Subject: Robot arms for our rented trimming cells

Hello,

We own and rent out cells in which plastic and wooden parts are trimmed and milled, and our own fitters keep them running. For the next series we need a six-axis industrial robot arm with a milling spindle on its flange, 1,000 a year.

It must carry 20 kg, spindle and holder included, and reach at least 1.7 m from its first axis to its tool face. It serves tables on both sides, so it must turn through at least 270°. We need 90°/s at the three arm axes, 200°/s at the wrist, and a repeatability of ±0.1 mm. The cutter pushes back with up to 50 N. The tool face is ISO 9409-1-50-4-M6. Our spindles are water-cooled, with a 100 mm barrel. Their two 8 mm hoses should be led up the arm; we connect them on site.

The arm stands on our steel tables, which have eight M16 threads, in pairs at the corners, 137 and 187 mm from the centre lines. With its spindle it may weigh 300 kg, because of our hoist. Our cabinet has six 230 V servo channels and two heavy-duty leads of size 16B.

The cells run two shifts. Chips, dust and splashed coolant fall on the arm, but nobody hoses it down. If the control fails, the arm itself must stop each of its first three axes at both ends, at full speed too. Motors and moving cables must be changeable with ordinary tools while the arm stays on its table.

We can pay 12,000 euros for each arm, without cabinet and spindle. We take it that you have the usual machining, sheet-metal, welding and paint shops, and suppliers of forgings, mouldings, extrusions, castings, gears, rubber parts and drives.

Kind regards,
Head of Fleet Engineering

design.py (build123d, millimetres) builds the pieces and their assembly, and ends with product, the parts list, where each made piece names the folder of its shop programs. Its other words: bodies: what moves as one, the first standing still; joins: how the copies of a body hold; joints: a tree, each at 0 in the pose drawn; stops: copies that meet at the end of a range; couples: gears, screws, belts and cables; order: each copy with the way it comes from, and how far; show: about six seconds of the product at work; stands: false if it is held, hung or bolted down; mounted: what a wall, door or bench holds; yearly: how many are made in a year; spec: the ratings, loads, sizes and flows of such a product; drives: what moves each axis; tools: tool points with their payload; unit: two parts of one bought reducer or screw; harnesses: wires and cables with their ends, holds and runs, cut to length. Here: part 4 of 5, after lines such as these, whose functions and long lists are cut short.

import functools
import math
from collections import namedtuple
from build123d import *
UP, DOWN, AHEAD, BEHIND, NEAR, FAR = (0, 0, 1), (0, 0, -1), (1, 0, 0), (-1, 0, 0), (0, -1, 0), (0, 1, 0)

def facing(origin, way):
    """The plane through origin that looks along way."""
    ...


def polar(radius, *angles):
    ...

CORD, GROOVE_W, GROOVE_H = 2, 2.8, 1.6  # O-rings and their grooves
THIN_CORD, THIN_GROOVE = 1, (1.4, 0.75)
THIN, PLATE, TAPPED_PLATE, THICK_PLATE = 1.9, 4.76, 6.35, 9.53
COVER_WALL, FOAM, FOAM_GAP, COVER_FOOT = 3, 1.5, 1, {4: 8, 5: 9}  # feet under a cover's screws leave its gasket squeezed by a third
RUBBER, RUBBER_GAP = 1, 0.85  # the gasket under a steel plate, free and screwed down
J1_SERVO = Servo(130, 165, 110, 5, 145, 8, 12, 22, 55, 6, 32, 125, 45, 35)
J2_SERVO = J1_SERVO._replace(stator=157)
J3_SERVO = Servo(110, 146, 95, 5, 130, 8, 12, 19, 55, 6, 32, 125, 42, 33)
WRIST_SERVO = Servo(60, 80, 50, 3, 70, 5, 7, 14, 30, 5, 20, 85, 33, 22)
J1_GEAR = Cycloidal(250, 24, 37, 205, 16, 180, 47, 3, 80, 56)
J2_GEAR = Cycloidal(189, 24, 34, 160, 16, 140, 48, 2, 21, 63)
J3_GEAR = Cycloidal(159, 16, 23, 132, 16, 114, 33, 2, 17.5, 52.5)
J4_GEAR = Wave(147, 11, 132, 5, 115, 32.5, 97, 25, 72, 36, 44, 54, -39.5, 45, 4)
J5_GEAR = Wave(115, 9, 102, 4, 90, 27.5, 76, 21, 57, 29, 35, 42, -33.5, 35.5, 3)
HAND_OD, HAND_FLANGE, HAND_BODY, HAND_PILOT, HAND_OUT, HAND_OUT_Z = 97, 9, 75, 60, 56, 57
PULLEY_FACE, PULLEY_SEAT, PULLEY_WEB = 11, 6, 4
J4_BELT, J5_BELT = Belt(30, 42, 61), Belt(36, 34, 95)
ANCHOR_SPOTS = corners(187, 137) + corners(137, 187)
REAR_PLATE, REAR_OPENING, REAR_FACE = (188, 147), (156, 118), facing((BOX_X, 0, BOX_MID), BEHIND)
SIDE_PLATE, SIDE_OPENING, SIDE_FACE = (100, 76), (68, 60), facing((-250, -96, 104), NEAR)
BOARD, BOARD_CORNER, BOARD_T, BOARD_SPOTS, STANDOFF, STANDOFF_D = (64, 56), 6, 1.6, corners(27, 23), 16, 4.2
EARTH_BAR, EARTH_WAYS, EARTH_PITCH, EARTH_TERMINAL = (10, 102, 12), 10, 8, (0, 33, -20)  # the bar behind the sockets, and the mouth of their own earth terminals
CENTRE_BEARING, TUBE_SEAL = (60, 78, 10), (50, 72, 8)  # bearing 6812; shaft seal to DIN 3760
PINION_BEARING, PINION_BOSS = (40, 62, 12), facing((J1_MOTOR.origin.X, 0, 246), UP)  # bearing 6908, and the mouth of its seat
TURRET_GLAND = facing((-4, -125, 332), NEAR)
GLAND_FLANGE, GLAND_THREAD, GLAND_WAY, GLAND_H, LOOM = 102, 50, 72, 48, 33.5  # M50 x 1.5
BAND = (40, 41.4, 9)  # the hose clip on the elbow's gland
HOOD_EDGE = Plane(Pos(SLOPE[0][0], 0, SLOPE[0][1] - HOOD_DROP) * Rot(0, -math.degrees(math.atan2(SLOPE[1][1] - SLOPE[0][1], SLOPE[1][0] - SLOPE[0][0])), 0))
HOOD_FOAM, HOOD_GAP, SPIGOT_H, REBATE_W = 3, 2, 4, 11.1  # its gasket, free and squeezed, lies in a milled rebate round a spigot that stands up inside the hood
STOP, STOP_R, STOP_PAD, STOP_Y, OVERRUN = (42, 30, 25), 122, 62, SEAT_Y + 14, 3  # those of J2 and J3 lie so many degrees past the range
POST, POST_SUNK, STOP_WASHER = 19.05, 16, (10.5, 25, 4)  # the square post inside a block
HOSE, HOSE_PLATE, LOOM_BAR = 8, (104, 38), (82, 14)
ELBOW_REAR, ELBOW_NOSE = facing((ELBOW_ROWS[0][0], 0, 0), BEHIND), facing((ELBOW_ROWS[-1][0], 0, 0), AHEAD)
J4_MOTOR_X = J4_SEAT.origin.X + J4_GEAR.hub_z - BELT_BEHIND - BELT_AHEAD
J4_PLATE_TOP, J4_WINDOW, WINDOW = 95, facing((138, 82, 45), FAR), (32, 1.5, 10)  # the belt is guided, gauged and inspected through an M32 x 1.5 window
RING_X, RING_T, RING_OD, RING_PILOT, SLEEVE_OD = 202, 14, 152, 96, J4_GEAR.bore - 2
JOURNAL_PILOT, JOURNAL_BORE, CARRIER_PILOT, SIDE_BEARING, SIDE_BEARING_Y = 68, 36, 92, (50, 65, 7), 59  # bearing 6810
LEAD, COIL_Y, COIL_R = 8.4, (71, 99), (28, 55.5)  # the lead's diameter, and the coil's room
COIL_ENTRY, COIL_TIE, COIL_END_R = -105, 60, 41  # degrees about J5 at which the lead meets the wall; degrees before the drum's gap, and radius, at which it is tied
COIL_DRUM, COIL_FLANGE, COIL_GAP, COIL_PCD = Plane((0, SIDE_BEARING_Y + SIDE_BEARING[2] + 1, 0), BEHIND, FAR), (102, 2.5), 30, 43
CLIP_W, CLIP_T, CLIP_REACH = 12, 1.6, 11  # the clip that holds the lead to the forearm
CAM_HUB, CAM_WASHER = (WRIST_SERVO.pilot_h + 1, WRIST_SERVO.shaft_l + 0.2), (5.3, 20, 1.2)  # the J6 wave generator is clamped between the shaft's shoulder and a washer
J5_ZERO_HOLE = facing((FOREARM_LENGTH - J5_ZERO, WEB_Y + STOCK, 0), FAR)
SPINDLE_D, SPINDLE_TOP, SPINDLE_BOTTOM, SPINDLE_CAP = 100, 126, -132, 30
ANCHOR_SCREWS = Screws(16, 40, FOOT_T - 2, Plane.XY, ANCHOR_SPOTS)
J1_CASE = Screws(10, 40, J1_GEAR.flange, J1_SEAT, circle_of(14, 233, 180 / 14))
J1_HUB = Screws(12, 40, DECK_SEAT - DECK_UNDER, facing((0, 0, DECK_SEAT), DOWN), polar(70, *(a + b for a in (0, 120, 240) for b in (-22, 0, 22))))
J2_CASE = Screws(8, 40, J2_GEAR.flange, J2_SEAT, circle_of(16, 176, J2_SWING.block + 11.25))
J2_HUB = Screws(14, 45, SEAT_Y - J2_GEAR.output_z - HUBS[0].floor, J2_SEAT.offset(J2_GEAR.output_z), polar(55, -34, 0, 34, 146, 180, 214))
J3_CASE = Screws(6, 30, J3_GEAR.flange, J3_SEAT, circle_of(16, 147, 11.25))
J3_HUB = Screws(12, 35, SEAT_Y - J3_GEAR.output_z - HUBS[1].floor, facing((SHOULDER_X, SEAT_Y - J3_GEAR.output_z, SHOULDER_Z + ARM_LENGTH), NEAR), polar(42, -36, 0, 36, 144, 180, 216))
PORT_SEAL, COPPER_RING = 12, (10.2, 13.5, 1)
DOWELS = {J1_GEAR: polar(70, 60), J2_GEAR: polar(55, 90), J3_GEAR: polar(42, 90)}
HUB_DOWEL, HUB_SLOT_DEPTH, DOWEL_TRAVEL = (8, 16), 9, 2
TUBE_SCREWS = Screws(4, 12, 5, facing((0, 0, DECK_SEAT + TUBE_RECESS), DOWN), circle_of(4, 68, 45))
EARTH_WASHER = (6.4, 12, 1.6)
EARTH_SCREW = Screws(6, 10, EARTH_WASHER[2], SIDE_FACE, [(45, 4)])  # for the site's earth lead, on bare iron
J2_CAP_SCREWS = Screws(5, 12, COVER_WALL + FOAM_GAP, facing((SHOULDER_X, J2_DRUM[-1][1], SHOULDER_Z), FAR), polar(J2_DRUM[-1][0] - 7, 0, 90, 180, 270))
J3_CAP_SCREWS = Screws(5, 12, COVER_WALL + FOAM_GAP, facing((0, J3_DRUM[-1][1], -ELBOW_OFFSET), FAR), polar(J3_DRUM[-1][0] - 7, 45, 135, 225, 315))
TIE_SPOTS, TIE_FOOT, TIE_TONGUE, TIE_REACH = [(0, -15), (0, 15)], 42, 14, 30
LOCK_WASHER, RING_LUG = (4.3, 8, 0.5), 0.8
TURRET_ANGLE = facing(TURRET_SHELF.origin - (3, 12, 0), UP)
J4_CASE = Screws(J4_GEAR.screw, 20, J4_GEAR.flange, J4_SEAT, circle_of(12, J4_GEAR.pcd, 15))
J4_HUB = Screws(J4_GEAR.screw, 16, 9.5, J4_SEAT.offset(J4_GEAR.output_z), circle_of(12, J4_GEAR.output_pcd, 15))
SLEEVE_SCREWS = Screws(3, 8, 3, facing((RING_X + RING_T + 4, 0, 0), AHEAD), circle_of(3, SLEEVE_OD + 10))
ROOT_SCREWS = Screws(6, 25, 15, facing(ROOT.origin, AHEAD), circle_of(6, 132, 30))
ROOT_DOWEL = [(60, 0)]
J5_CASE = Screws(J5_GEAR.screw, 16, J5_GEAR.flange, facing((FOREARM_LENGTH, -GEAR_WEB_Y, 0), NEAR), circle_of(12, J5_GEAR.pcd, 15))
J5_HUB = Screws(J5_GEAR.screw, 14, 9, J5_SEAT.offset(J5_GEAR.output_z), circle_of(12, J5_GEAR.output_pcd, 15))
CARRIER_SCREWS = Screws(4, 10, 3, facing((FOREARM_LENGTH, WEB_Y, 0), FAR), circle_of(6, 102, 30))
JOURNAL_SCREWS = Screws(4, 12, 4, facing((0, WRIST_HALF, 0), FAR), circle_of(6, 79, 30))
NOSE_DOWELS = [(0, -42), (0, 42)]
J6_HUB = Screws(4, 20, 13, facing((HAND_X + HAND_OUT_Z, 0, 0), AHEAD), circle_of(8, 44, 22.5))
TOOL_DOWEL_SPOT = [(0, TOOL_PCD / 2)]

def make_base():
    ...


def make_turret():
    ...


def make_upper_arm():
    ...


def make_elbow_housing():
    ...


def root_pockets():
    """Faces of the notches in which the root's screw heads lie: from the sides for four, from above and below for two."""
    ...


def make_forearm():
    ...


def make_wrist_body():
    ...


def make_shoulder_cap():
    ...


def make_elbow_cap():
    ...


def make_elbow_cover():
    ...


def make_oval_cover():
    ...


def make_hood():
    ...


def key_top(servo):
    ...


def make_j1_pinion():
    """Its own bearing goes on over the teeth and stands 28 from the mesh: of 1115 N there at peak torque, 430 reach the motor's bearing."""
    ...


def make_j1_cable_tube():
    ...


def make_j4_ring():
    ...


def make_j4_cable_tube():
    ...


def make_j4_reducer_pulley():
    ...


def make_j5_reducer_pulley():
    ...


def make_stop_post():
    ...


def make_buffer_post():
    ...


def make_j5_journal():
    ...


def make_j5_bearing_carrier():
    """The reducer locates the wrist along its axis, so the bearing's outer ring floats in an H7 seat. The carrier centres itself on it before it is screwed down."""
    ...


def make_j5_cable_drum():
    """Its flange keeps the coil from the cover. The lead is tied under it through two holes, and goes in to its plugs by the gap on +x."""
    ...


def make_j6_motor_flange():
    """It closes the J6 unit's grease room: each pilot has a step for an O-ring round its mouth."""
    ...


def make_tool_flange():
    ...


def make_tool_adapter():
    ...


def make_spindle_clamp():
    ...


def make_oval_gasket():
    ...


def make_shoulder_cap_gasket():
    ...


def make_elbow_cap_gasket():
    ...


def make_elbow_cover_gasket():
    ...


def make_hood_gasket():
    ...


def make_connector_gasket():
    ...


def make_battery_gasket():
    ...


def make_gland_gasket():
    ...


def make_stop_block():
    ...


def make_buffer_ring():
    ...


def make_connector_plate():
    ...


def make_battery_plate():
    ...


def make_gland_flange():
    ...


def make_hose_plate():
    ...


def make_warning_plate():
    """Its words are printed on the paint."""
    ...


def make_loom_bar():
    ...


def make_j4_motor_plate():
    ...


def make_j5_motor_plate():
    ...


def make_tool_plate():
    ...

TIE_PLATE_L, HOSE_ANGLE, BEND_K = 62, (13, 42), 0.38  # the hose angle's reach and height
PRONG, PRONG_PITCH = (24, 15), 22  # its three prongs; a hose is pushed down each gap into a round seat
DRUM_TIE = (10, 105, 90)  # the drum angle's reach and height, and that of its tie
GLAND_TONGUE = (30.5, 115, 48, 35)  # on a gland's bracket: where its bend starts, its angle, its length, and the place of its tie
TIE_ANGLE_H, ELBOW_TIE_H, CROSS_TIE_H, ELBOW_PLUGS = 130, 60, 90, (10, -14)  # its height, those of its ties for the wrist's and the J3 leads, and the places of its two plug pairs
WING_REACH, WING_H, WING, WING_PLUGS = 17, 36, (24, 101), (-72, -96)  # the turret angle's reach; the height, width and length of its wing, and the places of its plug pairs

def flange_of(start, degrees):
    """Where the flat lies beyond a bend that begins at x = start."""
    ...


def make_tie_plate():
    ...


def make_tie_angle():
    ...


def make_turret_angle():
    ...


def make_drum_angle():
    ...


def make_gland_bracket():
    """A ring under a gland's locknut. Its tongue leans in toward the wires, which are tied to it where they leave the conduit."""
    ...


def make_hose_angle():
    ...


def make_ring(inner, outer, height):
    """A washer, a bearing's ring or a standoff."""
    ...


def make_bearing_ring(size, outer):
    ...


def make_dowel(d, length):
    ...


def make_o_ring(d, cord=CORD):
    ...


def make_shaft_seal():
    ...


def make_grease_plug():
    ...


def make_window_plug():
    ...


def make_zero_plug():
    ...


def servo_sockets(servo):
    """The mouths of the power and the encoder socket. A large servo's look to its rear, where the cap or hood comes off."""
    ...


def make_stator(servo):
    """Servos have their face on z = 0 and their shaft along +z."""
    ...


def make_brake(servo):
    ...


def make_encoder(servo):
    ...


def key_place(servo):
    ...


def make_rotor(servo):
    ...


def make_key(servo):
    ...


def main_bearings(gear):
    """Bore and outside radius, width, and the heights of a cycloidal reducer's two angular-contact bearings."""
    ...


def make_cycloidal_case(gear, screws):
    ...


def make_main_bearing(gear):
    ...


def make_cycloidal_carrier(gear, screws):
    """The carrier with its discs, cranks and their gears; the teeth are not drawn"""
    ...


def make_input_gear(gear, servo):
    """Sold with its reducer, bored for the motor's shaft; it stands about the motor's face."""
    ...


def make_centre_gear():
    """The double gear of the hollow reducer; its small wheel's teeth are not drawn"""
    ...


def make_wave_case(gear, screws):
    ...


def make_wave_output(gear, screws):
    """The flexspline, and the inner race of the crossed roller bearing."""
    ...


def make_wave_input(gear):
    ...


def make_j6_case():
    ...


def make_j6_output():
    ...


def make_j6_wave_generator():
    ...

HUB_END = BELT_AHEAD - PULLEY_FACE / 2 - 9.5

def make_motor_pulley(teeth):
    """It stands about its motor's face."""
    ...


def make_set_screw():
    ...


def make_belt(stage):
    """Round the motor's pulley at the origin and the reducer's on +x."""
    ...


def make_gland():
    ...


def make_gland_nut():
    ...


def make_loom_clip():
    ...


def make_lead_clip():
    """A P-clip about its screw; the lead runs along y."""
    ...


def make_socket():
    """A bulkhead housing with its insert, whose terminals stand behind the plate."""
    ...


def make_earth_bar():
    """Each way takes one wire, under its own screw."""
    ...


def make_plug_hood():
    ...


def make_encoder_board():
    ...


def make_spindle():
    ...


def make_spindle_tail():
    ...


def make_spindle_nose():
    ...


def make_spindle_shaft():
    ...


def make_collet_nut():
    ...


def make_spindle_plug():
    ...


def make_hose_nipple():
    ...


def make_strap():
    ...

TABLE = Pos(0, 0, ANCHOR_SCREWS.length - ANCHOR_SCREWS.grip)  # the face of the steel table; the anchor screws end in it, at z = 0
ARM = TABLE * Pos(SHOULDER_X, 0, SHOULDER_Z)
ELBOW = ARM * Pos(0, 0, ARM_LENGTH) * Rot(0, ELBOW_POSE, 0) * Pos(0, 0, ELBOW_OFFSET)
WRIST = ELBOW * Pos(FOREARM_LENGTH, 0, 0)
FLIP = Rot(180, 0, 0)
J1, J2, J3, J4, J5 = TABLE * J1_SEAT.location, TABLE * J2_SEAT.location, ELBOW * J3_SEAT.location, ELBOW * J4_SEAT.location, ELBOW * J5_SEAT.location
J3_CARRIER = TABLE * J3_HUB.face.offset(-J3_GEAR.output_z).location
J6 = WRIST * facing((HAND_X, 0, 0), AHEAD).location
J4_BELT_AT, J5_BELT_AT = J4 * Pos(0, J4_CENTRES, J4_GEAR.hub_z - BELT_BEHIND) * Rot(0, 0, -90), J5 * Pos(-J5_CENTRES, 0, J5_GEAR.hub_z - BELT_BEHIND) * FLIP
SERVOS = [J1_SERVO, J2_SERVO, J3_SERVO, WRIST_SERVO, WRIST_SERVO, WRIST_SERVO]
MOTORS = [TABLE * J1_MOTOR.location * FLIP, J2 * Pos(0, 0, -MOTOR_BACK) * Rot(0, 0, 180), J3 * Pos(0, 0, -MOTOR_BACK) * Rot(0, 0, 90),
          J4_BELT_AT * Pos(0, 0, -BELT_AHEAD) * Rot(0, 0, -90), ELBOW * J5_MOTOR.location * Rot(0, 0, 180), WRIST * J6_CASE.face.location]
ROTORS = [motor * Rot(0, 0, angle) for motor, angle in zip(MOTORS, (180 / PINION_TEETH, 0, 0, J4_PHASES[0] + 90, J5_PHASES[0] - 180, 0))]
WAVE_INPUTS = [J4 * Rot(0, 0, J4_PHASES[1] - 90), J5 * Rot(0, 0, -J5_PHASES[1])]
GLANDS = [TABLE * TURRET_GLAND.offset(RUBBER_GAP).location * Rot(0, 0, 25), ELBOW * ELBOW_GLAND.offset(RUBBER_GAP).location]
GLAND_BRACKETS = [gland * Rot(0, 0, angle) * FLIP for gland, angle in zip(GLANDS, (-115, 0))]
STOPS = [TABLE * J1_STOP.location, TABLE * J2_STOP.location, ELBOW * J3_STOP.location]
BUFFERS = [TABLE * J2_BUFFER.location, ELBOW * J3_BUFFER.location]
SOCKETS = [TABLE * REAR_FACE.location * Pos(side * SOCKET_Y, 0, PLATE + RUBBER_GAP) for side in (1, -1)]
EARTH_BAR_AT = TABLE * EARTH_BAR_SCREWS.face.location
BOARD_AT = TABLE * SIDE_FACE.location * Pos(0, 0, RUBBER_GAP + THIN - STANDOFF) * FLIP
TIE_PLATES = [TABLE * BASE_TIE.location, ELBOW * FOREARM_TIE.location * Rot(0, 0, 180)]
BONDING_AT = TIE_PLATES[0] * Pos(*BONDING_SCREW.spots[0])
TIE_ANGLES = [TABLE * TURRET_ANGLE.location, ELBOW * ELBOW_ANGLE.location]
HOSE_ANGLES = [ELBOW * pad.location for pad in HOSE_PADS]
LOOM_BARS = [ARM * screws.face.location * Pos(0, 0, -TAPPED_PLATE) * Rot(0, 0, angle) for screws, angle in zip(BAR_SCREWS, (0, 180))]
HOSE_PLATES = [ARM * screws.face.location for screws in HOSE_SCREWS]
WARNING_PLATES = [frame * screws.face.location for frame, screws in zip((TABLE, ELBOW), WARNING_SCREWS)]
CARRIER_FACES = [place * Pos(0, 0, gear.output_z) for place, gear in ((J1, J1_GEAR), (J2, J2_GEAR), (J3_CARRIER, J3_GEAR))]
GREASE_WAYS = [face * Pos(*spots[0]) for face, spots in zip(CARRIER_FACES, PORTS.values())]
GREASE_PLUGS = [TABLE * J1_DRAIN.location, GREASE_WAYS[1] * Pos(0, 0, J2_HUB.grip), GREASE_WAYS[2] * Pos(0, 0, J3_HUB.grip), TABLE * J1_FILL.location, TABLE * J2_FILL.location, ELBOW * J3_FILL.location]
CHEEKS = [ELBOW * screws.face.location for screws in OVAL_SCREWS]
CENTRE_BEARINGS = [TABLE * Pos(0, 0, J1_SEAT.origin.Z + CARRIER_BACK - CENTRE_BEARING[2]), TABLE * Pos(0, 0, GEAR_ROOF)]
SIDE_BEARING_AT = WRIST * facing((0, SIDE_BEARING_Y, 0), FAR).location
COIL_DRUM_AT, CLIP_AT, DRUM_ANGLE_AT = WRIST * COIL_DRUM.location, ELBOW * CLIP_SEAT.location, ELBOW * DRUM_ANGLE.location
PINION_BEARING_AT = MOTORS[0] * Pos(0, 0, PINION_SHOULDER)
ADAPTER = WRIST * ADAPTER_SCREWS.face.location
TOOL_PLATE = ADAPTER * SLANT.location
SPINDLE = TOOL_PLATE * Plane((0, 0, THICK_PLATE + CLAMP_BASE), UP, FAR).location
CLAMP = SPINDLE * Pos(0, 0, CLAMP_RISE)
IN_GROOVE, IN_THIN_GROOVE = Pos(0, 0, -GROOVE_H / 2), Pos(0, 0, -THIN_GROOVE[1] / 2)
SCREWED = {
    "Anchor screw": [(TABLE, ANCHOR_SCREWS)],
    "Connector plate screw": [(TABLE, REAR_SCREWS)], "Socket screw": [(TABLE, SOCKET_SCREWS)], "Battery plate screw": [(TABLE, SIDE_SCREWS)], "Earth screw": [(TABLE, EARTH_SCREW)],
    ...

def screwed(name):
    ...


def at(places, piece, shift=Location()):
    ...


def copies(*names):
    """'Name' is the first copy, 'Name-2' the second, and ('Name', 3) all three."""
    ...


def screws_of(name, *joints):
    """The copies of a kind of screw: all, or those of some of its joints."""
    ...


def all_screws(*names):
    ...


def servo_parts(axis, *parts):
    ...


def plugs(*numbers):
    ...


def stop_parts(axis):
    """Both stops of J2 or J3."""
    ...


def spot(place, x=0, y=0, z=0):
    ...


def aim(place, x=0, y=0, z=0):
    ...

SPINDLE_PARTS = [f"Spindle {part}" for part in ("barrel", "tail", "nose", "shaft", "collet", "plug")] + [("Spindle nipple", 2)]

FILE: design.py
BODIES = {
    "base": copies("Base"),
    "turret": copies("Turret", "Hood", "Hood gasket", "Shoulder cap", "Shoulder cap gasket", "Pinion bearing outer", "Gland gasket", "Gland bracket",
                     "J1 reducer case", ("J1 main bearing", 2), "Centre bearing outer-2", "Shaft seal", "J2 reducer case", ("J2 main bearing", 2), *servo_parts(1), *servo_parts(2),
                     "J1 motor O-ring", "J1 case O-ring", "J2 motor O-ring", "J2 case O-ring", *plugs(4, 5), "Gland flange", "Gland", "Gland nut", *stop_parts(2), "Turret angle",
                     *all_screws("J1 case", "J2 case", "Hood"), *screws_of("Large motor screw", 0, 1), *screws_of("Cap screw", 0), *screws_of("Gland screw", 0), *screws_of("Tie screw", 2),
                     "Warning plate", *screws_of("Warning screw", 0)),
    "upper arm": copies("Upper arm", "J2 reducer carrier", "J3 reducer carrier", "Port O-ring-2", "Port O-ring-3", "Hub dowel-2", "Hub dowel-3", *plugs(2, 3), ("Loom bar", 2), ("Hose plate", 2),
                        *all_screws("J2 hub", "J3 hub", "Loom bar", "Hose plate")),
    "elbow": copies("Elbow housing", "Elbow cap", "Elbow cap gasket", "Elbow cover", "Elbow cover gasket", "Gland gasket-2", "Gland bracket-2", "Loom clip", "Drum angle",
                    "J3 reducer case", ("J3 main bearing", 2), *servo_parts(3), *servo_parts(4), "J3 motor O-ring", "J3 case O-ring", *plugs(6), "J4 reducer case",
                    "J4 belt", "J4 motor plate", "Gland flange-2", "Gland-2", "Gland nut-2", *stop_parts(3), "Window plug", "Tie angle", ("Hose angle", 2), *all_screws("J3 case", "J4 case", "Jack"),
                    *screws_of("Large motor screw", 2), *screws_of("Small motor screw", 0), *screws_of("Cap screw", 1), *screws_of("Cover screw", 0), *screws_of("Gland screw", 1),
                    *screws_of("Tie screw", 3, 4, 5, 6), *screws_of("Motor plate screw", 0), "Warning plate-2", *screws_of("Warning screw", 1)),
    "forearm": copies("Forearm", ("Oval cover", 2), ("Oval gasket", 2), "Strap", "J4 reducer output", "J4 ring", "J4 cable tube", "Dowel", "J5 reducer case", *servo_parts(5), "J5 belt", "J5 motor plate", "J5 bearing carrier",
                      "J5 bearing outer", "Tie plate-2", "Lead clip", "Zero plug", *all_screws("J4 hub", "J4 tube", "Forearm", "J5 case", "Bearing carrier"), *screws_of("Small motor screw", 1), *screws_of("Cover screw", 1, 2),
                      *screws_of("Tie screw", 1, 7), *screws_of("Motor plate screw", 1)),
    "wrist": copies("Wrist body", "J5 reducer output", "J5 journal", "J5 bearing inner", "J5 cable drum", *servo_parts(6), "J6 motor flange", ("Nose dowel", 2), "J6 reducer case", "J6 motor O-ring", "J6 case O-ring",
                    *all_screws("J5 hub", "Journal", "Cable drum", "J6 motor", "J6 case")),
    "flange": copies("Tool flange", "J6 reducer output", "Dowel-2", "Tool adapter", "Tool plate", "Spindle clamp", *SPINDLE_PARTS, *all_screws("J6 hub", "Adapter", "Tool plate", "Clamp", "Pinch")),
    "J1 centre gear": copies("J1 centre gear", ("Centre bearing inner", 2)),
    "J1 rotor": copies("J1 rotor", "Large key", "J1 pinion", "Pinion bearing inner", "Pinion screw"),
    **{f"J{k} rotor": copies(f"J{k} rotor", f"Large key-{k}", f"J{k} input gear", f"Input gear screw-{k - 1}") for k in (2, 3)},
    **{f"J{k} input": copies(f"J{k} reducer input", f"J{k} reducer pulley", *all_screws(f"J{k} pulley")) for k in (4, 5)},
    **{f"J{k + 3} rotor": copies(f"Wrist rotor-{k}", f"Small key-{k}", f"J{k + 3} motor pulley", f"Set screw-{k}") for k in (1, 2)},
    "J6 rotor": copies("Wrist rotor-3", "Small key-3", "J6 wave generator", "Wave generator washer", "Wave generator screw"),
}


def put(names, place, travel, x=0, y=0):
    """These come in along the place's z (or x or y): from its plus side if the travel is positive."""
    way = math.copysign(1, travel)
    return {"put": names if names[0].startswith("@") else copies(*names), "from": aim(place, way * x, way * y, way * (x == y == 0)), "travel": abs(travel)}


def thread_in(name, place, *moves):
    """It comes in round corners; the moves lead from its place outward."""
    return {"put": [name], "path": [[round(v, 3) for v in Vector(aim(place, *move)) * Vector(move).length] for move in moves]}


def fasten(name, joint=0):
    frame, screws = SCREWED[name + " screw"][joint]
    return put(screws_of(name + " screw", joint), frame * screws.face.location, screws.length + 2)


def group(name, first, *steps):
    return {"group": name, "steps": [{"put": copies(*first)}, *steps]}


def servo_group(axis, *steps):
    key = f"Large key-{axis}" if axis < 4 else f"Small key-{axis - 3}"
    return group(f"J{axis} motor", servo_parts(axis) + servo_parts(axis, "rotor"), put([key], ROTORS[axis - 1], 10, x=1), *steps)


def geared_servo(axis, gear, screw):
    return servo_group(axis, put([f"J{axis} motor O-ring"], MOTORS[axis - 1], 70), put([gear], MOTORS[axis - 1], 60), screw)


def belted_servo(axis, *steps):
    motor = MOTORS[axis - 1]
    return servo_group(axis, put([f"J{axis} motor plate"], motor, 40), fasten("Small motor", axis - 4), put([f"J{axis} motor pulley"], motor, 35), put([f"Set screw-{axis - 3}"], ROTORS[axis - 1], 12, x=1), *steps)


def wave_group(axis):
    return group(f"J{axis} reducer", [f"J{axis} reducer {part}" for part in ("case", "output", "input")], put([f"J{axis} reducer pulley"], WAVE_INPUTS[axis - 4], -20), fasten(f"J{axis} pulley"))


def cycloidal_group(axis, seat, *steps):
    """The dowel is pressed in on the bench, with the carrier's back on an anvil."""
    return group(f"J{axis} reducer", [f"J{axis} reducer case", f"J{axis} reducer carrier", (f"J{axis} main bearing", 2)], put([f"Hub dowel-{axis}"], seat, 20), *steps)


def cycloidal_steps(axis, seat):
    return [put([f"J{axis} case O-ring"], seat, 20), put([f"@J{axis} reducer"], seat, 80), fasten(f"J{axis} case"),
            put([f"@J{axis} motor"], MOTORS[axis - 1], -330), fasten("Large motor", axis - 1), *plug_steps(axis + 3)]


def plug_steps(k):
    return [put([part], GREASE_PLUGS[k - 1], 12) for part in plugs(k)]


def stop_steps(axis):
    place = STOPS[axis - 1]
    return [put([f"Stop post-{axis}"], place, 20), put([f"Stop block-{axis}"], place, 30), put([f"Stop washer-{axis}"], place, 10), fasten("Stop", axis - 1)]


def buffer_steps(k):
    return [put([f"Buffer ring-{k}"], BUFFERS[k - 1], 20), put([f"Buffer post-{k}"], BUFFERS[k - 1], 32), fasten("Buffer", k - 1)]


def warning_steps(k):
    return [put([f"Warning plate-{k}"], WARNING_PLATES[k - 1], 20), fasten("Warning", k - 1)]


def gland_group(k):
    """The bracket's tongue keeps the locknut from turning while the gland is screwed in."""
    return group(f"gland {k}", [f"Gland bracket-{k}"], put([f"Gland nut-{k}"], GLAND_BRACKETS[k - 1], -70, x=1), put([f"Gland flange-{k}"], GLANDS[k - 1], 20), put([f"Gland-{k}"], GLANDS[k - 1], 30))


def gland_steps(k):
    return [put([f"Gland gasket-{k}"], GLANDS[k - 1], 30), put([f"@gland {k}"], GLANDS[k - 1], 70), fasten("Gland", k - 1)]


ORDER = [
    group("pinion", ["J1 pinion"], put(["Pinion bearing inner", "Pinion bearing outer"], MOTORS[0], 50)),
    geared_servo(1, "@pinion", fasten("Pinion")), geared_servo(2, "J2 input gear", fasten("Input gear")), geared_servo(3, "J3 input gear", fasten("Input gear", 1)),
    belted_servo(4, put(["Tie angle"], TIE_ANGLES[1], 20), fasten("Tie", 3), {"put": ["J4 belt-1"], "in_place": "wound"}), belted_servo(5),
    servo_group(6, put(["J6 motor O-ring"], J6, 40), put(["J6 motor flange"], J6, 40), fasten("J6 motor"), put(["J6 wave generator"], J6, 40), put(["Wave generator washer"], J6, 10), fasten("Wave generator")),
    group("centre gear", ["J1 centre gear"], *(put([f"Centre bearing inner-{k}", f"Centre bearing outer-{k}"], TABLE, travel) for k, travel in ((1, -20), (2, 20)))),
    cycloidal_group(1, J1, put(["@centre gear"], TABLE, 40)), cycloidal_group(2, J2), cycloidal_group(3, J3),
    wave_group(4), wave_group(5), gland_group(1), gland_group(2),
    group("battery plate", ["Battery plate"], put(copies(("Standoff", 4)), BOARD_AT, 10), put(["Encoder board"], BOARD_AT, 20), fasten("Board")),
    group("connector plate", ["Connector plate"], put(copies(("Socket", 2)), SOCKETS[0], 30), fasten("Socket"), put(["Earth bar"], EARTH_BAR_AT, 30), fasten("Earth bar")),
    group("turret", ["Turret"], put(["Shaft seal"], J1, 90), thread_in("Turret angle-1", TABLE, (0, 0, 4), (-40, 0, 0), (0, 0, 120)), fasten("Tie", 2), *buffer_steps(1), *cycloidal_steps(1, J1),
          put(["Tube O-ring"], J1, 30), put(["J1 cable tube"], J1, 130), fasten("J1 tube"), *cycloidal_steps(2, J2), *gland_steps(1)),
    group("upper arm", ["Upper arm"], thread_in("Loom bar-1", ARM, (0, 1, 0), (0, 0, -47), (22, 0, 0), (0, 0, -40), (0, -40, 0)), fasten("Loom bar"),
          thread_in("Loom bar-2", ARM, (0, 1, 0), (0, 0, 76), (20, 0, 0), (0, 0, 40), (0, -50, 0)), fasten("Loom bar", 1), put(["Port O-ring-2", "Port O-ring-3"], J2, -60)),
    group("elbow", ["Elbow housing"], put(["Drum angle"], DRUM_ANGLE_AT, 220), fasten("Tie", 6), *buffer_steps(2), *cycloidal_steps(3, J3), thread_in("@J4 motor", ELBOW, (-40, 0, 0), (0, 0, -20), (-260, 0, 0)),
          put(["@J4 reducer"], J4, 70), fasten("J4 case"), fasten("Jack"), fasten("Motor plate"), put(["Window plug"], ELBOW * J4_WINDOW.location, 15),
          put(["J4 ring"], J4, 30), fasten("J4 hub"), put(["J4 cable tube"], J4, 100), fasten("J4 tube"), put(["Dowel"], J4, 20),
          *gland_steps(2), put(["Loom clip"], GLANDS[1], 20), put(copies(("Hose angle", 2)), ELBOW, 20), fasten("Tie", 4), fasten("Tie", 5)),

    group("forearm", ["Forearm"], put(["Wrist body"], J6, 170), put(["@J5 reducer"], J5, -60), fasten("J5 case"), fasten("J5 hub"), put(["J5 journal"], J5, 60), fasten("Journal"),
          put(["J5 bearing inner", "J5 bearing outer"], J5, 40), put(["J5 bearing carrier"], J5, 40), fasten("Bearing carrier"), put(["Zero plug"], J5, 30), put(["@J5 motor"], J5, -170),
          {"put": ["J5 belt-1"], "in_place": "wound"}, fasten("Motor plate", 1), thread_in("Tie plate-2", ELBOW, (0, 30, 0), (29, 0, 0), (0, 100, 0)), fasten("Tie", 1), put(copies(("Nose dowel", 2)), J6, 20), put(["@J6 motor"], J6, 160),
          put(["J6 case O-ring"], J6, 40), put(["J6 reducer case", "J6 reducer output"], J6, 40), fasten("J6 case"), put(["Tool flange"], J6, 20), fasten("J6 hub")),
    # The base stands on an open assembly stand until the arm is complete.
    {"put": ["Base-1"]}, *stop_steps(1), *plug_steps(1), put(["Port O-ring"], TABLE, 90), put(["@turret"], TABLE, 120), fasten("J1 hub"),
    put(["Tie plate"], TIE_PLATES[0], 30), fasten("Tie"), put(["Lock washer"], BONDING_AT, 10), fasten("Bonding"),
    put(["@upper arm"], J2, 80), fasten("J2 hub"), *plug_steps(2), *stop_steps(2), put(["@elbow"], J3, -140), fasten("J3 hub"), *plug_steps(3), *stop_steps(3), put(["@forearm"], J4, 40),
    *(thread_in(screw, ELBOW, (ROOT_SCREWS.length + 2, 0, 0), 60 * face.z_dir) for screw, face in zip(screws_of("Forearm screw"), root_pockets())),
    put(["Connector gasket"], SOCKETS[0], 20), put(["@connector plate"], SOCKETS[0], 40), fasten("Connector plate"),
    put(["Battery gasket"], BOARD_AT, -20), put(["@battery plate"], BOARD_AT, -50), fasten("Battery plate"), put(["Earth washer"], BOARD_AT, -10), fasten("Earth"),
    put(["Lead clip"], CLIP_AT, 40), fasten("Tie", 7), put(["J5 cable drum"], J5, 50), fasten("Cable drum"),
    put(["Hood gasket"], TABLE, 200), put(["Hood"], TABLE, 200), fasten("Hood"), fasten("Hood", 1), put(["Shoulder cap gasket", "Elbow cap gasket"], J2, -40), put(["Shoulder cap", "Elbow cap"], J2, -40), fasten("Cap"), fasten("Cap", 1),
    *warning_steps(1), *warning_steps(2),
    put(["Elbow cover gasket"], J4, -30), put(["Elbow cover"], J4, -30), *(put([f"Oval {part}-{k + 1}"], CHEEKS[k], 40) for k in (0, 1) for part in ("gasket", "cover")), *(fasten("Cover", k) for k in range(3)),
    *(thread_in(screw, TABLE, (0, 0, ANCHOR_SCREWS.length + 5), (0, 2 * y, 0)) for screw, (_, y) in zip(screws_of("Anchor screw"), ANCHOR_SPOTS)), put(copies(("Plug hood", 2)), SOCKETS[0], 30),
    put(["Dowel-2"], J6, 20), put(["Tool adapter"], J6, 40), fasten("Adapter"), put(["Tool plate"], TOOL_PLATE, 20), fasten("Tool plate"), put(["Spindle clamp"], TOOL_PLATE, 20), fasten("Clamp"),
    put(SPINDLE_PARTS, SPINDLE, 270), fasten("Pinch"), put(copies(("Hose plate", 2)), J2, 20), fasten("Hose plate"), fasten("Hose plate", 1), {"put": ["Strap-1"], "in_place": "wound"},
]


def hinge(name, on, moves, place, way=UP, **more):
    return {"name": name, "type": "hinge", "on": on, "moves": moves, "at": spot(place), "axis": aim(place, *way), **more}


# ---- Wiring
# For each motor: its power plug, its wires and their current, and those of its brake
SUPPLIES = [("Mega-Fit 2x3", "AWG14", 9, "AWG16", 0.9), ("Mega-Fit 2x3", "AWG12 PTFE", 13, "AWG16", 0.9), ("Mini-Fit 2x3", "AWG16", 6, "AWG22", 0.9), *[("Mini-Fit 2x3", "AWG20", 2.8, "AWG24", 0.3)] * 3]
ENCODER_CABLE, TRUNK, ARM_WIRES = 3.5, 22, 16  # diameters: one encoder cable; all wires together; those in the loom
EARTH_WIRE = "4 mm2 green-yellow"


def pins(end, first=1, count=6):
    return [f"{end}.{first + k}" for k in range(count)]


def shared(end, axis):
    """An axis's half of a plug that serves two."""
    return pins(end, 1 if axis % 2 else 7)


def motor_wires(axis, starts, ends):
    _, size, amps, brake_size, brake_amps = SUPPLIES[axis - 1]
    phases = [(f"{phase}{axis}", f"{size} flex 600 V {colour}", amps) for phase, colour in zip("UVW", ("red", "white", "black"))]
    wires = [*phases, (f"BRAKE{axis}+", f"{brake_size} flex brown", brake_amps), (f"BRAKE{axis}-", f"{brake_size} flex blue", brake_amps), ("PE", f"{size} flex 600 V green-yellow", 0)]
    return [[net, start, end, wire, current] for (net, wire, current), start, end in zip(wires, starts, ends)]


def encoder_cores(axis):
    """Supply and data are a twisted pair each; the screen ends in its drain wire."""
    return [("+5V", "red", 0.1), ("GND", "black", 0.1), (f"SD{axis}+", "blue", 0.02), (f"SD{axis}-", "violet", 0.02), ("VBAT", "brown", 0.001), ("SHIELD", "screen drain", 0)]


def cable(kind, d, cores, starts, ends):
    starts, ends = ([pin.split(".") for pin in side] for side in (starts, ends))
    return {"kind": kind, "d": d, "from": starts[0][0], "to": ends[0][0], "cores": [[net, a[1], b[1], colour, amps] for (net, colour, amps), a, b in zip(cores, starts, ends)]}


def encoder_cable(axis, starts, ends):
    return cable("3x2x0.08 screened twisted pair robot cable", ENCODER_CABLE, encoder_cores(axis), starts, ends)


SIGNALS = [*(core for axis in range(1, 7) for core in encoder_cores(axis)[2:4]), *[("+24V", "red", 0.08), ("GND", "black", 0.08)] * 2, ("SHIELD", "screen drain", 0)]


def plug(place, **words):
    return {**words, "at": spot(place), "out": aim(place, *UP), "row": aim(place, *AHEAD)}


def hold(place, point, along, **words):
    return {**words, "at": spot(place, *point), "along": aim(place, *along)}


def past(place, *points):
    return [spot(place, *point) for point in points]


def tied(*via):
    return {"via": list(via), "cover": "ties"}


def socket_end(k):
    return plug(SOCKETS[k - 1] * Pos(0, 0, -12) * FLIP, on="Connector plate-1", drawn=f"Socket-{k}", by="heavy-duty 40", amps=16, keyed="coding pins")


def earth_terminal(k):
    return plug(SOCKETS[k - 1] * Pos(*EARTH_TERMINAL) * FLIP, on=f"Socket-{k}", by="ferrule")


def earth_ways(first, count):
    """Neighbouring ways of the earth bar, counted from below."""
    middle = EARTH_PITCH * (first - 1 + (count - EARTH_WAYS) / 2)
    return plug(EARTH_BAR_AT * Pos(0, middle, EARTH_BAR[2]) * Rot(0, 0, 90), on="Earth bar-1", by="ferrule", pitch=EARTH_PITCH)


def servo_ends(*axes):
    return {f"{name} {axis}": plug(MOTORS[axis - 1] * mouth.location, on=servo_parts(axis)[0], by=housing, keyed="lead length")
            for axis in axes for name, housing, mouth in zip(("motor", "encoder"), (SUPPLIES[axis - 1][0], "Micro-Fit 2x3"), servo_sockets(SERVOS[axis - 1]))}


# Plug pairs part the wiring under the hood and behind the elbow cover. They are mated in the hand and then tied to an angle.
# For each: that angle, the housing, and the mouth that looks toward the base
HOUSINGS = [("motors", "Mini-Fit 2x6", 11), ("encoders", "Micro-Fit 2x6", 8)]  # with the room that they take
WING_MOUTHS = ([Plane((WING_REACH - THIN / 2 + side * 6.5, WING_PLUGS[0], WING_H), FAR, UP) for side in (-1, 1)],
               [Plane((WING_REACH - THIN - 9.5, WING_PLUGS[1] + side * 4.2, WING_H), AHEAD, UP) for side in (-1, 1)])  # flat on both faces; on edge on the rear one
TURRET_PAIRS = {f"{name} {axes}": ("Turret angle-1", housing, TIE_ANGLES[0] * mouth.location) for (name, housing, _), mouths in zip(HOUSINGS, WING_MOUTHS) for axes, mouth in zip(("3-4", "5-6"), mouths)}
ELBOW_PAIRS = {f"wrist {name}": ("Tie angle-1", housing, TIE_ANGLES[1] * Plane((TIE_REACH + thick / 2, y, TIE_ANGLE_H - 12), FAR, UP).location) for (name, housing, thick), y in zip(HOUSINGS, ELBOW_PLUGS)}


def outlets(pairs):
    return {name: plug(place, on=on, by=housing, keyed="pins and sockets swapped") for name, (on, housing, place) in pairs.items()}


def inlets(pairs, harness):
    return {name: plug(place * FLIP, on=on, by=housing, keyed="pins and sockets swapped", mates=f"{harness}.{name}") for name, (on, housing, place) in pairs.items()}


# Where J1 and J4 twist them, the wires lie loose and greased, so that each turns by itself. On J1 they run 360 along the axis: 430 degrees a metre, of the 570 that the encoder cable bears.
BASE_HARNESS = {
    "name": "Base", "after": "Bonding screw-1",
    "ends": {"power": socket_end(1), "axes 1-3": {"board": "Encoder board-1", "ref": "J1"}, "axes 4-6": {"board": "Encoder board-1", "ref": "J2"},
             "socket earth": earth_terminal(1), "earth in": earth_ways(1, 1), "frame way": earth_ways(3, 1), "motor ways": earth_ways(4, 6),
             "frame": {"on": "Bonding screw-1", "by": "ring M4", "at": spot(BONDING_AT, z=LOCK_WASHER[2]), "out": BEHIND, "row": DOWN}, **servo_ends(1, 2), **outlets(TURRET_PAIRS)},
    "holds": {"base": hold(TIE_PLATES[0], (44, 0, THIN + TRUNK / 2 + 1.5), AHEAD, tie="Tie plate-1"),
              "turret": hold(TIE_ANGLES[0], (WING_REACH - THIN - TRUNK / 2 - 1.5, -TURRET_ANGLE.origin.Y, WING_H), UP, tie="Turret angle-1")},
    "runs": [tied("power", 285, "base"), tied("motor ways", 280, "base"), ["socket earth", 70, "earth in"], ["frame", 230, *past(TABLE, (-205, -20, 66)), "frame way"],
             tied("axes 1-3", 240, *past(TABLE, (-215, 10, 75)), "base"), tied("axes 4-6", 220, *past(TABLE, (-205, 10, 75)), "base"),
             ["base", 485, *past(TABLE, (-20, 0, 70), (0, 0, 130), (0, 0, 250)), "turret"],
             ["turret", 105, *past(TABLE, (-10, 8, 510)), "motor 1"], ["turret", 185, *past(TABLE, (-10, -6, 520)), "encoder 1"],
             tied("turret", 350, *past(TABLE, (35, 15, 485), (85, 55, 490), (96, 120, 535), (96, 195, 542), (95, 228, 525)), "motor 2"),
             ["turret", 355, *past(TABLE, (35, 20, 488), (85, 55, 462), (100, 120, 445), (102, 195, 438), (98, 228, 460)), "encoder 2"],
             *(["turret", 115 if "motors" in name else 130, spot(Pos(0, 12, 50) * place), name] for name, (_, _, place) in TURRET_PAIRS.items())],
    "wires": [["PE", "socket earth.1", "earth in.1", EARTH_WIRE], ["PE", "frame way.1", "frame.1", EARTH_WIRE],
              *(wire for axis in range(1, 7) for wire in motor_wires(axis, pins("power", 5 * axis - 4, 5) + [f"motor ways.{axis}"],
                                                                    pins(f"motor {axis}") if axis < 3 else shared("motors 3-4" if axis < 5 else "motors 5-6", axis)))],
    "cables": [encoder_cable(axis, pins("axes 1-3" if axis < 4 else "axes 4-6", (6 * axis - 5) % 18),
                             pins(f"encoder {axis}") if axis < 3 else shared("encoders 3-4" if axis < 5 else "encoders 5-6", axis)) for axis in range(1, 7)],
}
CONDUIT = "grey conduit 25"
# Glands and bars hold the conduit; the wires inside it are held by a wide tie on the bracket behind each gland.
ARM_HARNESS = {
    "name": "Arm", "after": "Stop screw-3",
    "ends": {**inlets(TURRET_PAIRS, "Base"), **servo_ends(3, 4), **outlets(ELBOW_PAIRS)},
    "holds": {**{f"gland {k}": hold(GLANDS[k - 1], (0, 0, PLATE + GLAND_H - 10), UP, by=f"Gland-{k}") for k in (1, 2)},
              **{f"bar {k}": hold(LOOM_BARS[k - 1], (0, 15, -LOOM / 2 - 3), (0, 7, -1), tie=f"Loom bar-{k}") for k in (1, 2)},
              **{f"bracket {k}": hold(GLAND_BRACKETS[k - 1] * flange_of(*GLAND_TONGUE[:2]), (GLAND_TONGUE[3], 0, THIN + ARM_WIRES / 2 + 1.5), AHEAD, tie=f"Gland bracket-{k}") for k in (1, 2)},
              "elbow": hold(TIE_ANGLES[1], (TIE_REACH - THIN - 5, 0, CROSS_TIE_H), FAR, tie="Tie angle-1"),
              "drum": hold(DRUM_ANGLE_AT, (DRUM_TIE[0] + 5, 0, DRUM_TIE[2]), UP, tie="Drum angle-1")},
    "runs": [*(tied(name, 165 if "motors" in name else 155, spot(place, z=-70), "bracket 1") for name, (_, _, place) in TURRET_PAIRS.items()), ["bracket 1", 80, "gland 1"],
             {"via": ["gland 1", 525, *past(TABLE, (40, -255, 336), (125, -275, 365), (168, -255, 450), (150, -200, 545)), "bar 1"], "cover": CONDUIT},
             {"via": ["bar 1", 436, "bar 2"], "cover": CONDUIT},
             {"via": ["bar 2", 575, *past(TABLE, (115, -195, 1160), (55, -265, 1225), (95, -290, 1305), (205, -262, 1375)), "gland 2"], "cover": CONDUIT},
             ["gland 2", 80, "bracket 2"], tied("bracket 2", 125, "elbow", 150, *past(ELBOW, (15, 35, -60)), "drum"),
             tied("drum", 165, *past(ELBOW, (34, 135, -118), (40, 170, -122), (22, 194, -120)), "motor 3"),
             ["drum", 195, *past(ELBOW, (-34, 135, -118), (-50, 170, -124), (-32, 194, -120)), "encoder 3"],
             *(["bracket 2", length, *past(ELBOW, (30, -55, 18), (6, -58, 34), (14, -78, 52), (x - 6, -72, 61)), f"{name} 4"] for name, x, length in (("motor", 52, 180), ("encoder", 36, 165))),
             *(tied("bracket 2", 210 if "motors" in name else 245, *past(ELBOW, (30, -58, 8), (-25, -52, 0)), spot(place, -15, 0, 45), name) for name, (_, _, place) in ELBOW_PAIRS.items())],
    "wires": [*(wire for axis in (3, 4) for wire in motor_wires(axis, shared("motors 3-4", axis), pins(f"motor {axis}"))),
              *(wire for axis in (5, 6) for wire in motor_wires(axis, shared("motors 5-6", axis), shared("wrist motors", axis)))],
    "cables": [*(encoder_cable(axis, shared("encoders 3-4", axis), pins(f"encoder {axis}")) for axis in (3, 4)),
               *(encoder_cable(axis, shared("encoders 5-6", axis), shared("wrist encoders", axis)) for axis in (5, 6))],
}


def wrist_coil(count=14):
    """One and two thirds turns round J5, rising from the carrier's floor to the drum's flange. They widen and narrow as the wrist swings."""
    sweep, low, high = 540 - COIL_TIE - COIL_ENTRY, COIL_Y[0] + LEAD / 2 + 0.6, COIL_Y[1] - LEAD / 2 - 0.3
    return [spot(WRIST * facing((0, 0, 0), FAR).location, *polar(COIL_END_R + 5 * (k == 0), COIL_ENTRY + sweep * k / count)[0], low + (high - low) * k / count) for k in range(count)]


WRIST_HARNESS = {
    "name": "Wrist", "after": "Forearm screw-6",
    "ends": {**inlets(ELBOW_PAIRS, "Arm"), **servo_ends(5, 6)},
    "holds": {"elbow": hold(TIE_ANGLES[1], (TIE_REACH + 5.5, 0, ELBOW_TIE_H), UP, tie="Tie angle-1"), "forearm": hold(TIE_PLATES[1], (44, 0, THIN + 5.5), AHEAD, tie="Tie plate-2"),
              "clip": hold(CLIP_AT, (-CLIP_REACH, 0, LEAD / 2 + CLIP_T), FAR, by="Lead clip-1", after="Lead clip-1"),
              "drum": hold(COIL_DRUM_AT * Rot(0, 0, -COIL_TIE), (COIL_END_R, 0, COIL_Y[1] - COIL_DRUM.origin.Y - LEAD / 2 - 0.3), FAR, tie="J5 cable drum-1", after="J5 cable drum-1")},
    "runs": [["wrist motors", 50, "elbow"], ["wrist encoders", 54, "elbow"], ["elbow", 508, *past(ELBOW, (180, 0, 0), (260, 0, 0)), "forearm"], ["forearm", 68, "motor 5"], ["forearm", 70, "encoder 5"],
             {"via": ["forearm", 255, *past(ELBOW, (610, 35, 10), (665, 76, 16)), "clip", 475, *wrist_coil(), "drum"], "cover": "braid"},
             ["drum", 102, *past(COIL_DRUM_AT, (26, -4, 26), (6, 4, 18), (-8, 0, -2)), "motor 6"], ["drum", 86, *past(COIL_DRUM_AT, (28, -6, 25), (15, 3, 13), (8, 0, -5)), "encoder 6"]],
    "wires": [wire for axis in (5, 6) for wire in motor_wires(axis, shared("wrist motors", axis), pins(f"motor {axis}"))],
    "cables": [encoder_cable(axis, shared("wrist encoders", axis), pins(f"encoder {axis}")) for axis in (5, 6)],
}
SIGNAL_HARNESS = {
    "name": "Signal", "after": "@connector plate",
    "ends": {"socket": socket_end(2), "board": {"board": "Encoder board-1", "ref": "J3"}, "socket earth": earth_terminal(2), "housing way": earth_ways(2, 1), "screen way": earth_ways(10, 1)},
    "runs": [["socket", 260, *past(TABLE, (-280, -30, 135), (-250, 20, 140), (-240, 35, 105), (-247, -10, 85)), "board"],
             ["socket earth", 70, "housing way"], ["screen way", 190, *past(TABLE, (-270, 5, 145)), "board"]],
    "wires": [["PE", "socket earth.1", "housing way.1", EARTH_WIRE], ["SHIELD", f"board.{len(SIGNALS) + 1}", "screen way.1", "AWG22 green"]],
    "cables": [cable("8x2x0.14 screened twisted pair cable", 5.4, SIGNALS, pins("socket", 1, len(SIGNALS)), pins("board", 1, len(SIGNALS)))],
}


def hose(k):
    """One of the two cooling hoses that lie side by side."""
    side = (HOSE + 1) * (k - 1.5)
    return {"name": f"Hose {k}",
            "ends": {"floor": {"by": "open", "at": spot(TABLE, 190, -410 + 4 * side, HOSE / 2), "out": aim(TABLE, -5, -3, 2)},
                     "forearm": {"by": "open", "body": "elbow", "at": spot(ELBOW, 335, 95 - side, -65), "out": aim(ELBOW, -1, 0, 2)}},
            "holds": {"gland 1": hold(TABLE * TURRET_GLAND.location, (36, -8, 30 + side), (1, 5, 0), by="tape", on="Gland-1"),
                      **{f"plate {n}": hold(HOSE_PLATES[n - 1], (side, 0, -HOSE / 2), FAR, by=f"Hose plate-{n}") for n in (1, 2)},
                      "gland 2": hold(GLANDS[1], (-22, 27, 33 - side), (4, 4, -3), by="tape", on="Gland-2"),
                      **{f"angle {n}": hold(HOSE_ANGLES[n - 1], (HOSE_ANGLE[0] - THIN / 2, PRONG_PITCH * (k - 1.5) * (3 - 2 * n), HOSE_ANGLE[1] - PRONG[0] + HOSE / 2 - 1), AHEAD, by=f"Hose angle-{n}") for n in (1, 2)}},
            "runs": [["floor", 860 - side, *past(TABLE, (60, -500 + 4 * side, 70), (-55 + 4 * side, -450, 85), (-30 + 6 * side, -300, 90), (5 + 6 * side, -228, 160)), "gland 1",
                      455, *past(TABLE, (85 + side, -240, 420), (140 + side, -252, 505)), "plate 1", 384, "plate 2",
                      570, *past(TABLE, (90 + side, -240, 1150), (35 + side, -290, 1220), (120 + side, -265, 1350)), "gland 2",
                      245 - side, *past(ELBOW, (10, -110, 100), (-25, -55 - side, 130), (-5, -12 - 2 * side, 136)), "angle 1", 123, "angle 2", 320, *past(ELBOW, (270, 70 - side, 80)), "forearm"]],
            "cables": [{"kind": "blue PU hose 8x5", "d": HOSE, "from": "floor", "to": "forearm"}]}


if __name__ == "__main__":
    assembly = Compound(children=[
        TABLE * make_base(),  # Base-1
        TABLE * REAR_FACE.location * make_connector_gasket(),  # Connector gasket-1
        TABLE * REAR_FACE.offset(RUBBER_GAP).location * make_connector_plate(),  # Connector plate-1
        *at(SOCKETS, make_socket()),  # Socket
        *at(SOCKETS, make_plug_hood()),  # Plug hood
        TABLE * SIDE_FACE.location * make_battery_gasket(),  # Battery gasket-1
        TABLE * SIDE_FACE.offset(RUBBER_GAP).location * make_battery_plate(),  # Battery plate-1
        *at([BOARD_AT * Pos(u, v, -STANDOFF) for u, v in BOARD_SPOTS], make_ring(3, STANDOFF_D, STANDOFF)),  # Standoff
        BOARD_AT * make_encoder_board(),  # Encoder board-1
        TABLE * SIDE_FACE.location * Pos(*EARTH_SCREW.spots[0]) * make_ring(*EARTH_WASHER),  # Earth washer-1
        BONDING_AT * make_ring(*LOCK_WASHER),  # Lock washer-1
        EARTH_BAR_AT * make_earth_bar(),  # Earth bar-1
        J1 * make_cycloidal_case(J1_GEAR, J1_CASE),  # J1 reducer case-1
        J1 * make_cycloidal_carrier(J1_GEAR, J1_HUB),  # J1 reducer carrier-1
        *at([J1 * Pos(0, 0, z) for z in main_bearings(J1_GEAR)[3]], make_main_bearing(J1_GEAR)),  # J1 main bearing
        TABLE * make_centre_gear(),  # J1 centre gear-1
        *at(CENTRE_BEARINGS, make_bearing_ring(CENTRE_BEARING, False)),  # Centre bearing inner
        *at(CENTRE_BEARINGS, make_bearing_ring(CENTRE_BEARING, True)),  # Centre bearing outer
        TABLE * Pos(TUBE_SCREWS.face.origin) * make_j1_cable_tube(),  # J1 cable tube-1
        TABLE * TUBE_SCREWS.face.location * IN_GROOVE * make_o_ring(TUBE_SEAL[0]),  # Tube O-ring-1
        CENTRE_BEARINGS[1] * Pos(0, 0, CENTRE_BEARING[2] + TUBE_SEAL[2] + 1) * FLIP * make_shaft_seal(),  # Shaft seal-1
        TABLE * make_turret(),  # Turret-1
        TABLE * HOOD_EDGE.offset(-HOOD_GAP).location * make_hood_gasket(),  # Hood gasket-1
        TABLE * make_hood(),  # Hood-1
        ROTORS[0] * make_j1_pinion(),  # J1 pinion-1
        PINION_BEARING_AT * make_bearing_ring(PINION_BEARING, False),  # Pinion bearing inner-1
        PINION_BEARING_AT * make_bearing_ring(PINION_BEARING, True),  # Pinion bearing outer-1
        J2 * make_cycloidal_case(J2_GEAR, J2_CASE),  # J2 reducer case-1
        J2 * make_cycloidal_carrier(J2_GEAR, J2_HUB),  # J2 reducer carrier-1
        *at([J2 * Pos(0, 0, z) for z in main_bearings(J2_GEAR)[3]], make_main_bearing(J2_GEAR)),  # J2 main bearing
        ROTORS[1] * make_input_gear(J2_GEAR, J2_SERVO),  # J2 input gear-1
        TABLE * J2_CAP_SCREWS.face.location * make_shoulder_cap_gasket(),  # Shoulder cap gasket-1
        TABLE * J2_CAP_SCREWS.face.offset(FOAM_GAP).location * make_shoulder_cap(),  # Shoulder cap-1
        ARM * make_upper_arm(),  # Upper arm-1
        *at(LOOM_BARS, make_loom_bar()),  # Loom bar
        *at(HOSE_PLATES, make_hose_plate()),  # Hose plate
        *at(WARNING_PLATES, make_warning_plate()),  # Warning plate
        J3 * make_cycloidal_case(J3_GEAR, J3_CASE),  # J3 reducer case-1
        J3_CARRIER * make_cycloidal_carrier(J3_GEAR, J3_HUB),  # J3 reducer carrier-1
        *at([J3 * Pos(0, 0, z) for z in main_bearings(J3_GEAR)[3]], make_main_bearing(J3_GEAR)),  # J3 main bearing
        ROTORS[2] * make_input_gear(J3_GEAR, J3_SERVO),  # J3 input gear-1
        ELBOW * make_elbow_housing(),  # Elbow housing-1
        ELBOW * J3_CAP_SCREWS.face.location * make_elbow_cap_gasket(),  # Elbow cap gasket-1
        ELBOW * J3_CAP_SCREWS.face.offset(FOAM_GAP).location * make_elbow_cap(),  # Elbow cap-1
        ELBOW * ELBOW_REAR.location * make_elbow_cover_gasket(),  # Elbow cover gasket-1
        ELBOW * ELBOW_REAR.offset(FOAM_GAP).location * make_elbow_cover(),  # Elbow cover-1
        ELBOW * J4_WINDOW.location * make_window_plug(),  # Window plug-1
        MOTORS[0] * make_stator(J1_SERVO),  # J1 stator-1
        ROTORS[0] * make_rotor(J1_SERVO),  # J1 rotor-1
        MOTORS[0] * make_brake(J1_SERVO),  # J1 brake-1
        MOTORS[0] * make_encoder(J1_SERVO),  # J1 encoder-1
        MOTORS[0] * FLIP * IN_GROOVE * make_o_ring(J1_SERVO.pilot),  # J1 motor O-ring-1
        J1 * IN_GROOVE * make_o_ring(J1_GEAR.pilot),  # J1 case O-ring-1
        MOTORS[1] * make_stator(J2_SERVO),  # J2 stator-1
        ROTORS[1] * make_rotor(J2_SERVO),  # J2 rotor-1
        MOTORS[1] * make_brake(J2_SERVO),  # J2 brake-1
        MOTORS[1] * make_encoder(J2_SERVO),  # J2 encoder-1
        MOTORS[1] * FLIP * IN_GROOVE * make_o_ring(J2_SERVO.pilot),  # J2 motor O-ring-1
        J2 * IN_GROOVE * make_o_ring(J2_GEAR.pilot),  # J2 case O-ring-1
        MOTORS[2] * make_stator(J3_SERVO),  # J3 stator-1
        ROTORS[2] * make_rotor(J3_SERVO),  # J3 rotor-1
        MOTORS[2] * make_brake(J3_SERVO),  # J3 brake-1
        MOTORS[2] * make_encoder(J3_SERVO),  # J3 encoder-1
        MOTORS[2] * FLIP * IN_GROOVE * make_o_ring(J3_SERVO.pilot),  # J3 motor O-ring-1
        J3 * IN_GROOVE * make_o_ring(J3_GEAR.pilot),  # J3 case O-ring-1
        *at([rotor * key_place(servo).location for rotor, servo in zip(ROTORS[:3], SERVOS)], make_key(J1_SERVO)),  # Large key
        *at([face * Pos(*DOWELS[gear][0], -HUB_DOWEL[1] / 2) for face, gear in zip(CARRIER_FACES, DOWELS)], make_dowel(*HUB_DOWEL)),  # Hub dowel
        *at(GREASE_WAYS, make_o_ring(PORT_SEAL), Pos(0, 0, GROOVE_H / 2)),  # Port O-ring
        *at(GREASE_PLUGS, make_ring(*COPPER_RING)),  # Sealing ring
        *at(GREASE_PLUGS, make_grease_plug(), Pos(0, 0, COPPER_RING[2])),  # Grease plug
        *at(MOTORS[3:], make_stator(WRIST_SERVO)),  # Wrist stator
        *at(ROTORS[3:], make_rotor(WRIST_SERVO)),  # Wrist rotor
        *at(MOTORS[3:], make_brake(WRIST_SERVO)),  # Wrist brake
        *at(MOTORS[3:], make_encoder(WRIST_SERVO)),  # Wrist encoder
        *at(ROTORS[3:], make_key(WRIST_SERVO), key_place(WRIST_SERVO).location),  # Small key
        J4 * make_wave_case(J4_GEAR, J4_CASE),  # J4 reducer case-1
        J4 * make_wave_output(J4_GEAR, J4_HUB),  # J4 reducer output-1
        WAVE_INPUTS[0] * make_wave_input(J4_GEAR),  # J4 reducer input-1
        WAVE_INPUTS[0] * Pos(0, 0, J4_GEAR.hub_z - PULLEY_SEAT) * make_j4_reducer_pulley(),  # J4 reducer pulley-1
        J5 * make_wave_case(J5_GEAR, J5_CASE),  # J5 reducer case-1
        J5 * make_wave_output(J5_GEAR, J5_HUB),  # J5 reducer output-1
        WAVE_INPUTS[1] * make_wave_input(J5_GEAR),  # J5 reducer input-1
        WAVE_INPUTS[1] * Pos(0, 0, J5_GEAR.hub_z - PULLEY_SEAT) * make_j5_reducer_pulley(),  # J5 reducer pulley-1
        ROTORS[3] * make_motor_pulley(J4_BELT.motor),  # J4 motor pulley-1
        ROTORS[4] * make_motor_pulley(J5_BELT.motor),  # J5 motor pulley-1
        *at(ROTORS[3:5], make_set_screw(), facing((key_top(WRIST_SERVO) + 6, 0, HUB_END + 4), AHEAD).location),  # Set screw
        J4_BELT_AT * make_belt(J4_BELT),  # J4 belt-1
        J5_BELT_AT * make_belt(J5_BELT),  # J5 belt-1
        ELBOW * facing((J4_MOTOR_X, 0, 0), AHEAD).location * make_j4_motor_plate(),  # J4 motor plate-1
        ELBOW * facing((RING_X, 0, 0), AHEAD).location * make_j4_ring(),  # J4 ring-1
        ELBOW * SLEEVE_SCREWS.face.location * make_j4_cable_tube(),  # J4 cable tube-1
        ELBOW * make_forearm(),  # Forearm-1

        ELBOW * J5_ZERO_HOLE.location * make_zero_plug(),  # Zero plug-1
        *at(CHEEKS, make_oval_gasket()),  # Oval gasket
        *at(CHEEKS, make_oval_cover(), Pos(0, 0, FOAM_GAP)),  # Oval cover
        MOTORS[4] * Rot(0, 0, 90) * make_j5_motor_plate(),  # J5 motor plate-1
        ELBOW * CARRIER_SCREWS.face.location * make_j5_bearing_carrier(),  # J5 bearing carrier-1
        SIDE_BEARING_AT * make_bearing_ring(SIDE_BEARING, False),  # J5 bearing inner-1
        SIDE_BEARING_AT * make_bearing_ring(SIDE_BEARING, True),  # J5 bearing outer-1
        WRIST * JOURNAL_SCREWS.face.location * make_j5_journal(),  # J5 journal-1
        COIL_DRUM_AT * make_j5_cable_drum(),  # J5 cable drum-1
        CLIP_AT * make_lead_clip(),  # Lead clip-1
        WRIST * make_wrist_body(),  # Wrist body-1
        MOTORS[5] * make_j6_motor_flange(),  # J6 motor flange-1
        *at([MOTORS[5] * Pos(u, v, -7) for u, v in NOSE_DOWELS], make_dowel(4, 14)),  # Nose dowel
        J6 * make_j6_case(),  # J6 reducer case-1
        J6 * make_j6_output(),  # J6 reducer output-1
        J6 * make_j6_wave_generator(),  # J6 wave generator-1
        ROTORS[5] * Pos(0, 0, CAM_HUB[1]) * make_ring(*CAM_WASHER),  # Wave generator washer-1
        MOTORS[5] * FLIP * IN_THIN_GROOVE * make_o_ring(WRIST_SERVO.pilot, THIN_CORD),  # J6 motor O-ring-1
        J6 * IN_THIN_GROOVE * make_o_ring(HAND_PILOT, THIN_CORD),  # J6 case O-ring-1
        WRIST * J6_HUB.face.location * make_tool_flange(),  # Tool flange-1
        *at([ELBOW * ROOT_SCREWS.face.location * Pos(*ROOT_DOWEL[0], -8), ADAPTER * Pos(*TOOL_DOWEL_SPOT[0], -8)], make_dowel(6, 16)),  # Dowel
        ADAPTER * make_tool_adapter(),  # Tool adapter-1
        TOOL_PLATE * make_tool_plate(),  # Tool plate-1
        CLAMP * make_spindle_clamp(),  # Spindle clamp-1
        SPINDLE * make_spindle(),  # Spindle barrel-1
        SPINDLE * make_spindle_tail(),  # Spindle tail-1
        SPINDLE * make_spindle_nose(),  # Spindle nose-1
        SPINDLE * make_spindle_shaft(),  # Spindle shaft-1
        SPINDLE * make_collet_nut(),  # Spindle collet-1
        SPINDLE * Pos(-8, 0, SPINDLE_TOP) * make_spindle_plug(),  # Spindle plug-1
        *at([SPINDLE * Pos(u, v, SPINDLE_TOP) for u, v in polar(36, -35, 145)], make_hose_nipple()),  # Spindle nipple
        *at(GLANDS, make_gland_flange()),  # Gland flange
        *at(GLANDS, make_gland(), Pos(0, 0, PLATE)),  # Gland
        *at(GLANDS, make_gland_gasket(), Pos(0, 0, -RUBBER_GAP)),  # Gland gasket
        *at(GLAND_BRACKETS, make_gland_bracket()),  # Gland bracket
        *at(GLAND_BRACKETS, make_gland_nut(), Pos(0, 0, THIN) * FLIP),  # Gland nut
        GLANDS[1] * Pos(0, 0, PLATE + GLAND_H - BAND[2]) * Rot(0, 0, -20) * make_loom_clip(),  # Loom clip-1
        DRUM_ANGLE_AT * make_drum_angle(),  # Drum angle-1
        *at(STOPS, make_stop_block()),  # Stop block
        *at(STOPS, make_stop_post()),  # Stop post
        *at(STOPS, make_ring(*STOP_WASHER), Pos(0, 0, STOP[2])),  # Stop washer
        *at(BUFFERS, make_buffer_ring()),  # Buffer ring
        *at(BUFFERS, make_buffer_post()),  # Buffer post
        *at(TIE_PLATES, make_tie_plate()),  # Tie plate
        TIE_ANGLES[0] * make_turret_angle(),  # Turret angle-1
        TIE_ANGLES[1] * make_tie_angle(),  # Tie angle-1
        *at(HOSE_ANGLES, make_hose_angle()),  # Hose angle
        ELBOW * make_strap(),  # Strap-1
        *screwed("Anchor screw"),  # Anchor screw
        *screwed("Connector plate screw"),  # Connector plate screw
        *screwed("Socket screw"),  # Socket screw
        *screwed("Battery plate screw"),  # Battery plate screw
        *screwed("Earth screw"),  # Earth screw
        *screwed("Bonding screw"),  # Bonding screw
        *screwed("Earth bar screw"),  # Earth bar screw
        *screwed("Board screw"),  # Board screw
        *screwed("J1 case screw"),  # J1 case screw
        *screwed("J1 hub screw"),  # J1 hub screw
        *screwed("J1 tube screw"),  # J1 tube screw
        *screwed("J2 case screw"),  # J2 case screw
        *screwed("J2 hub screw"),  # J2 hub screw
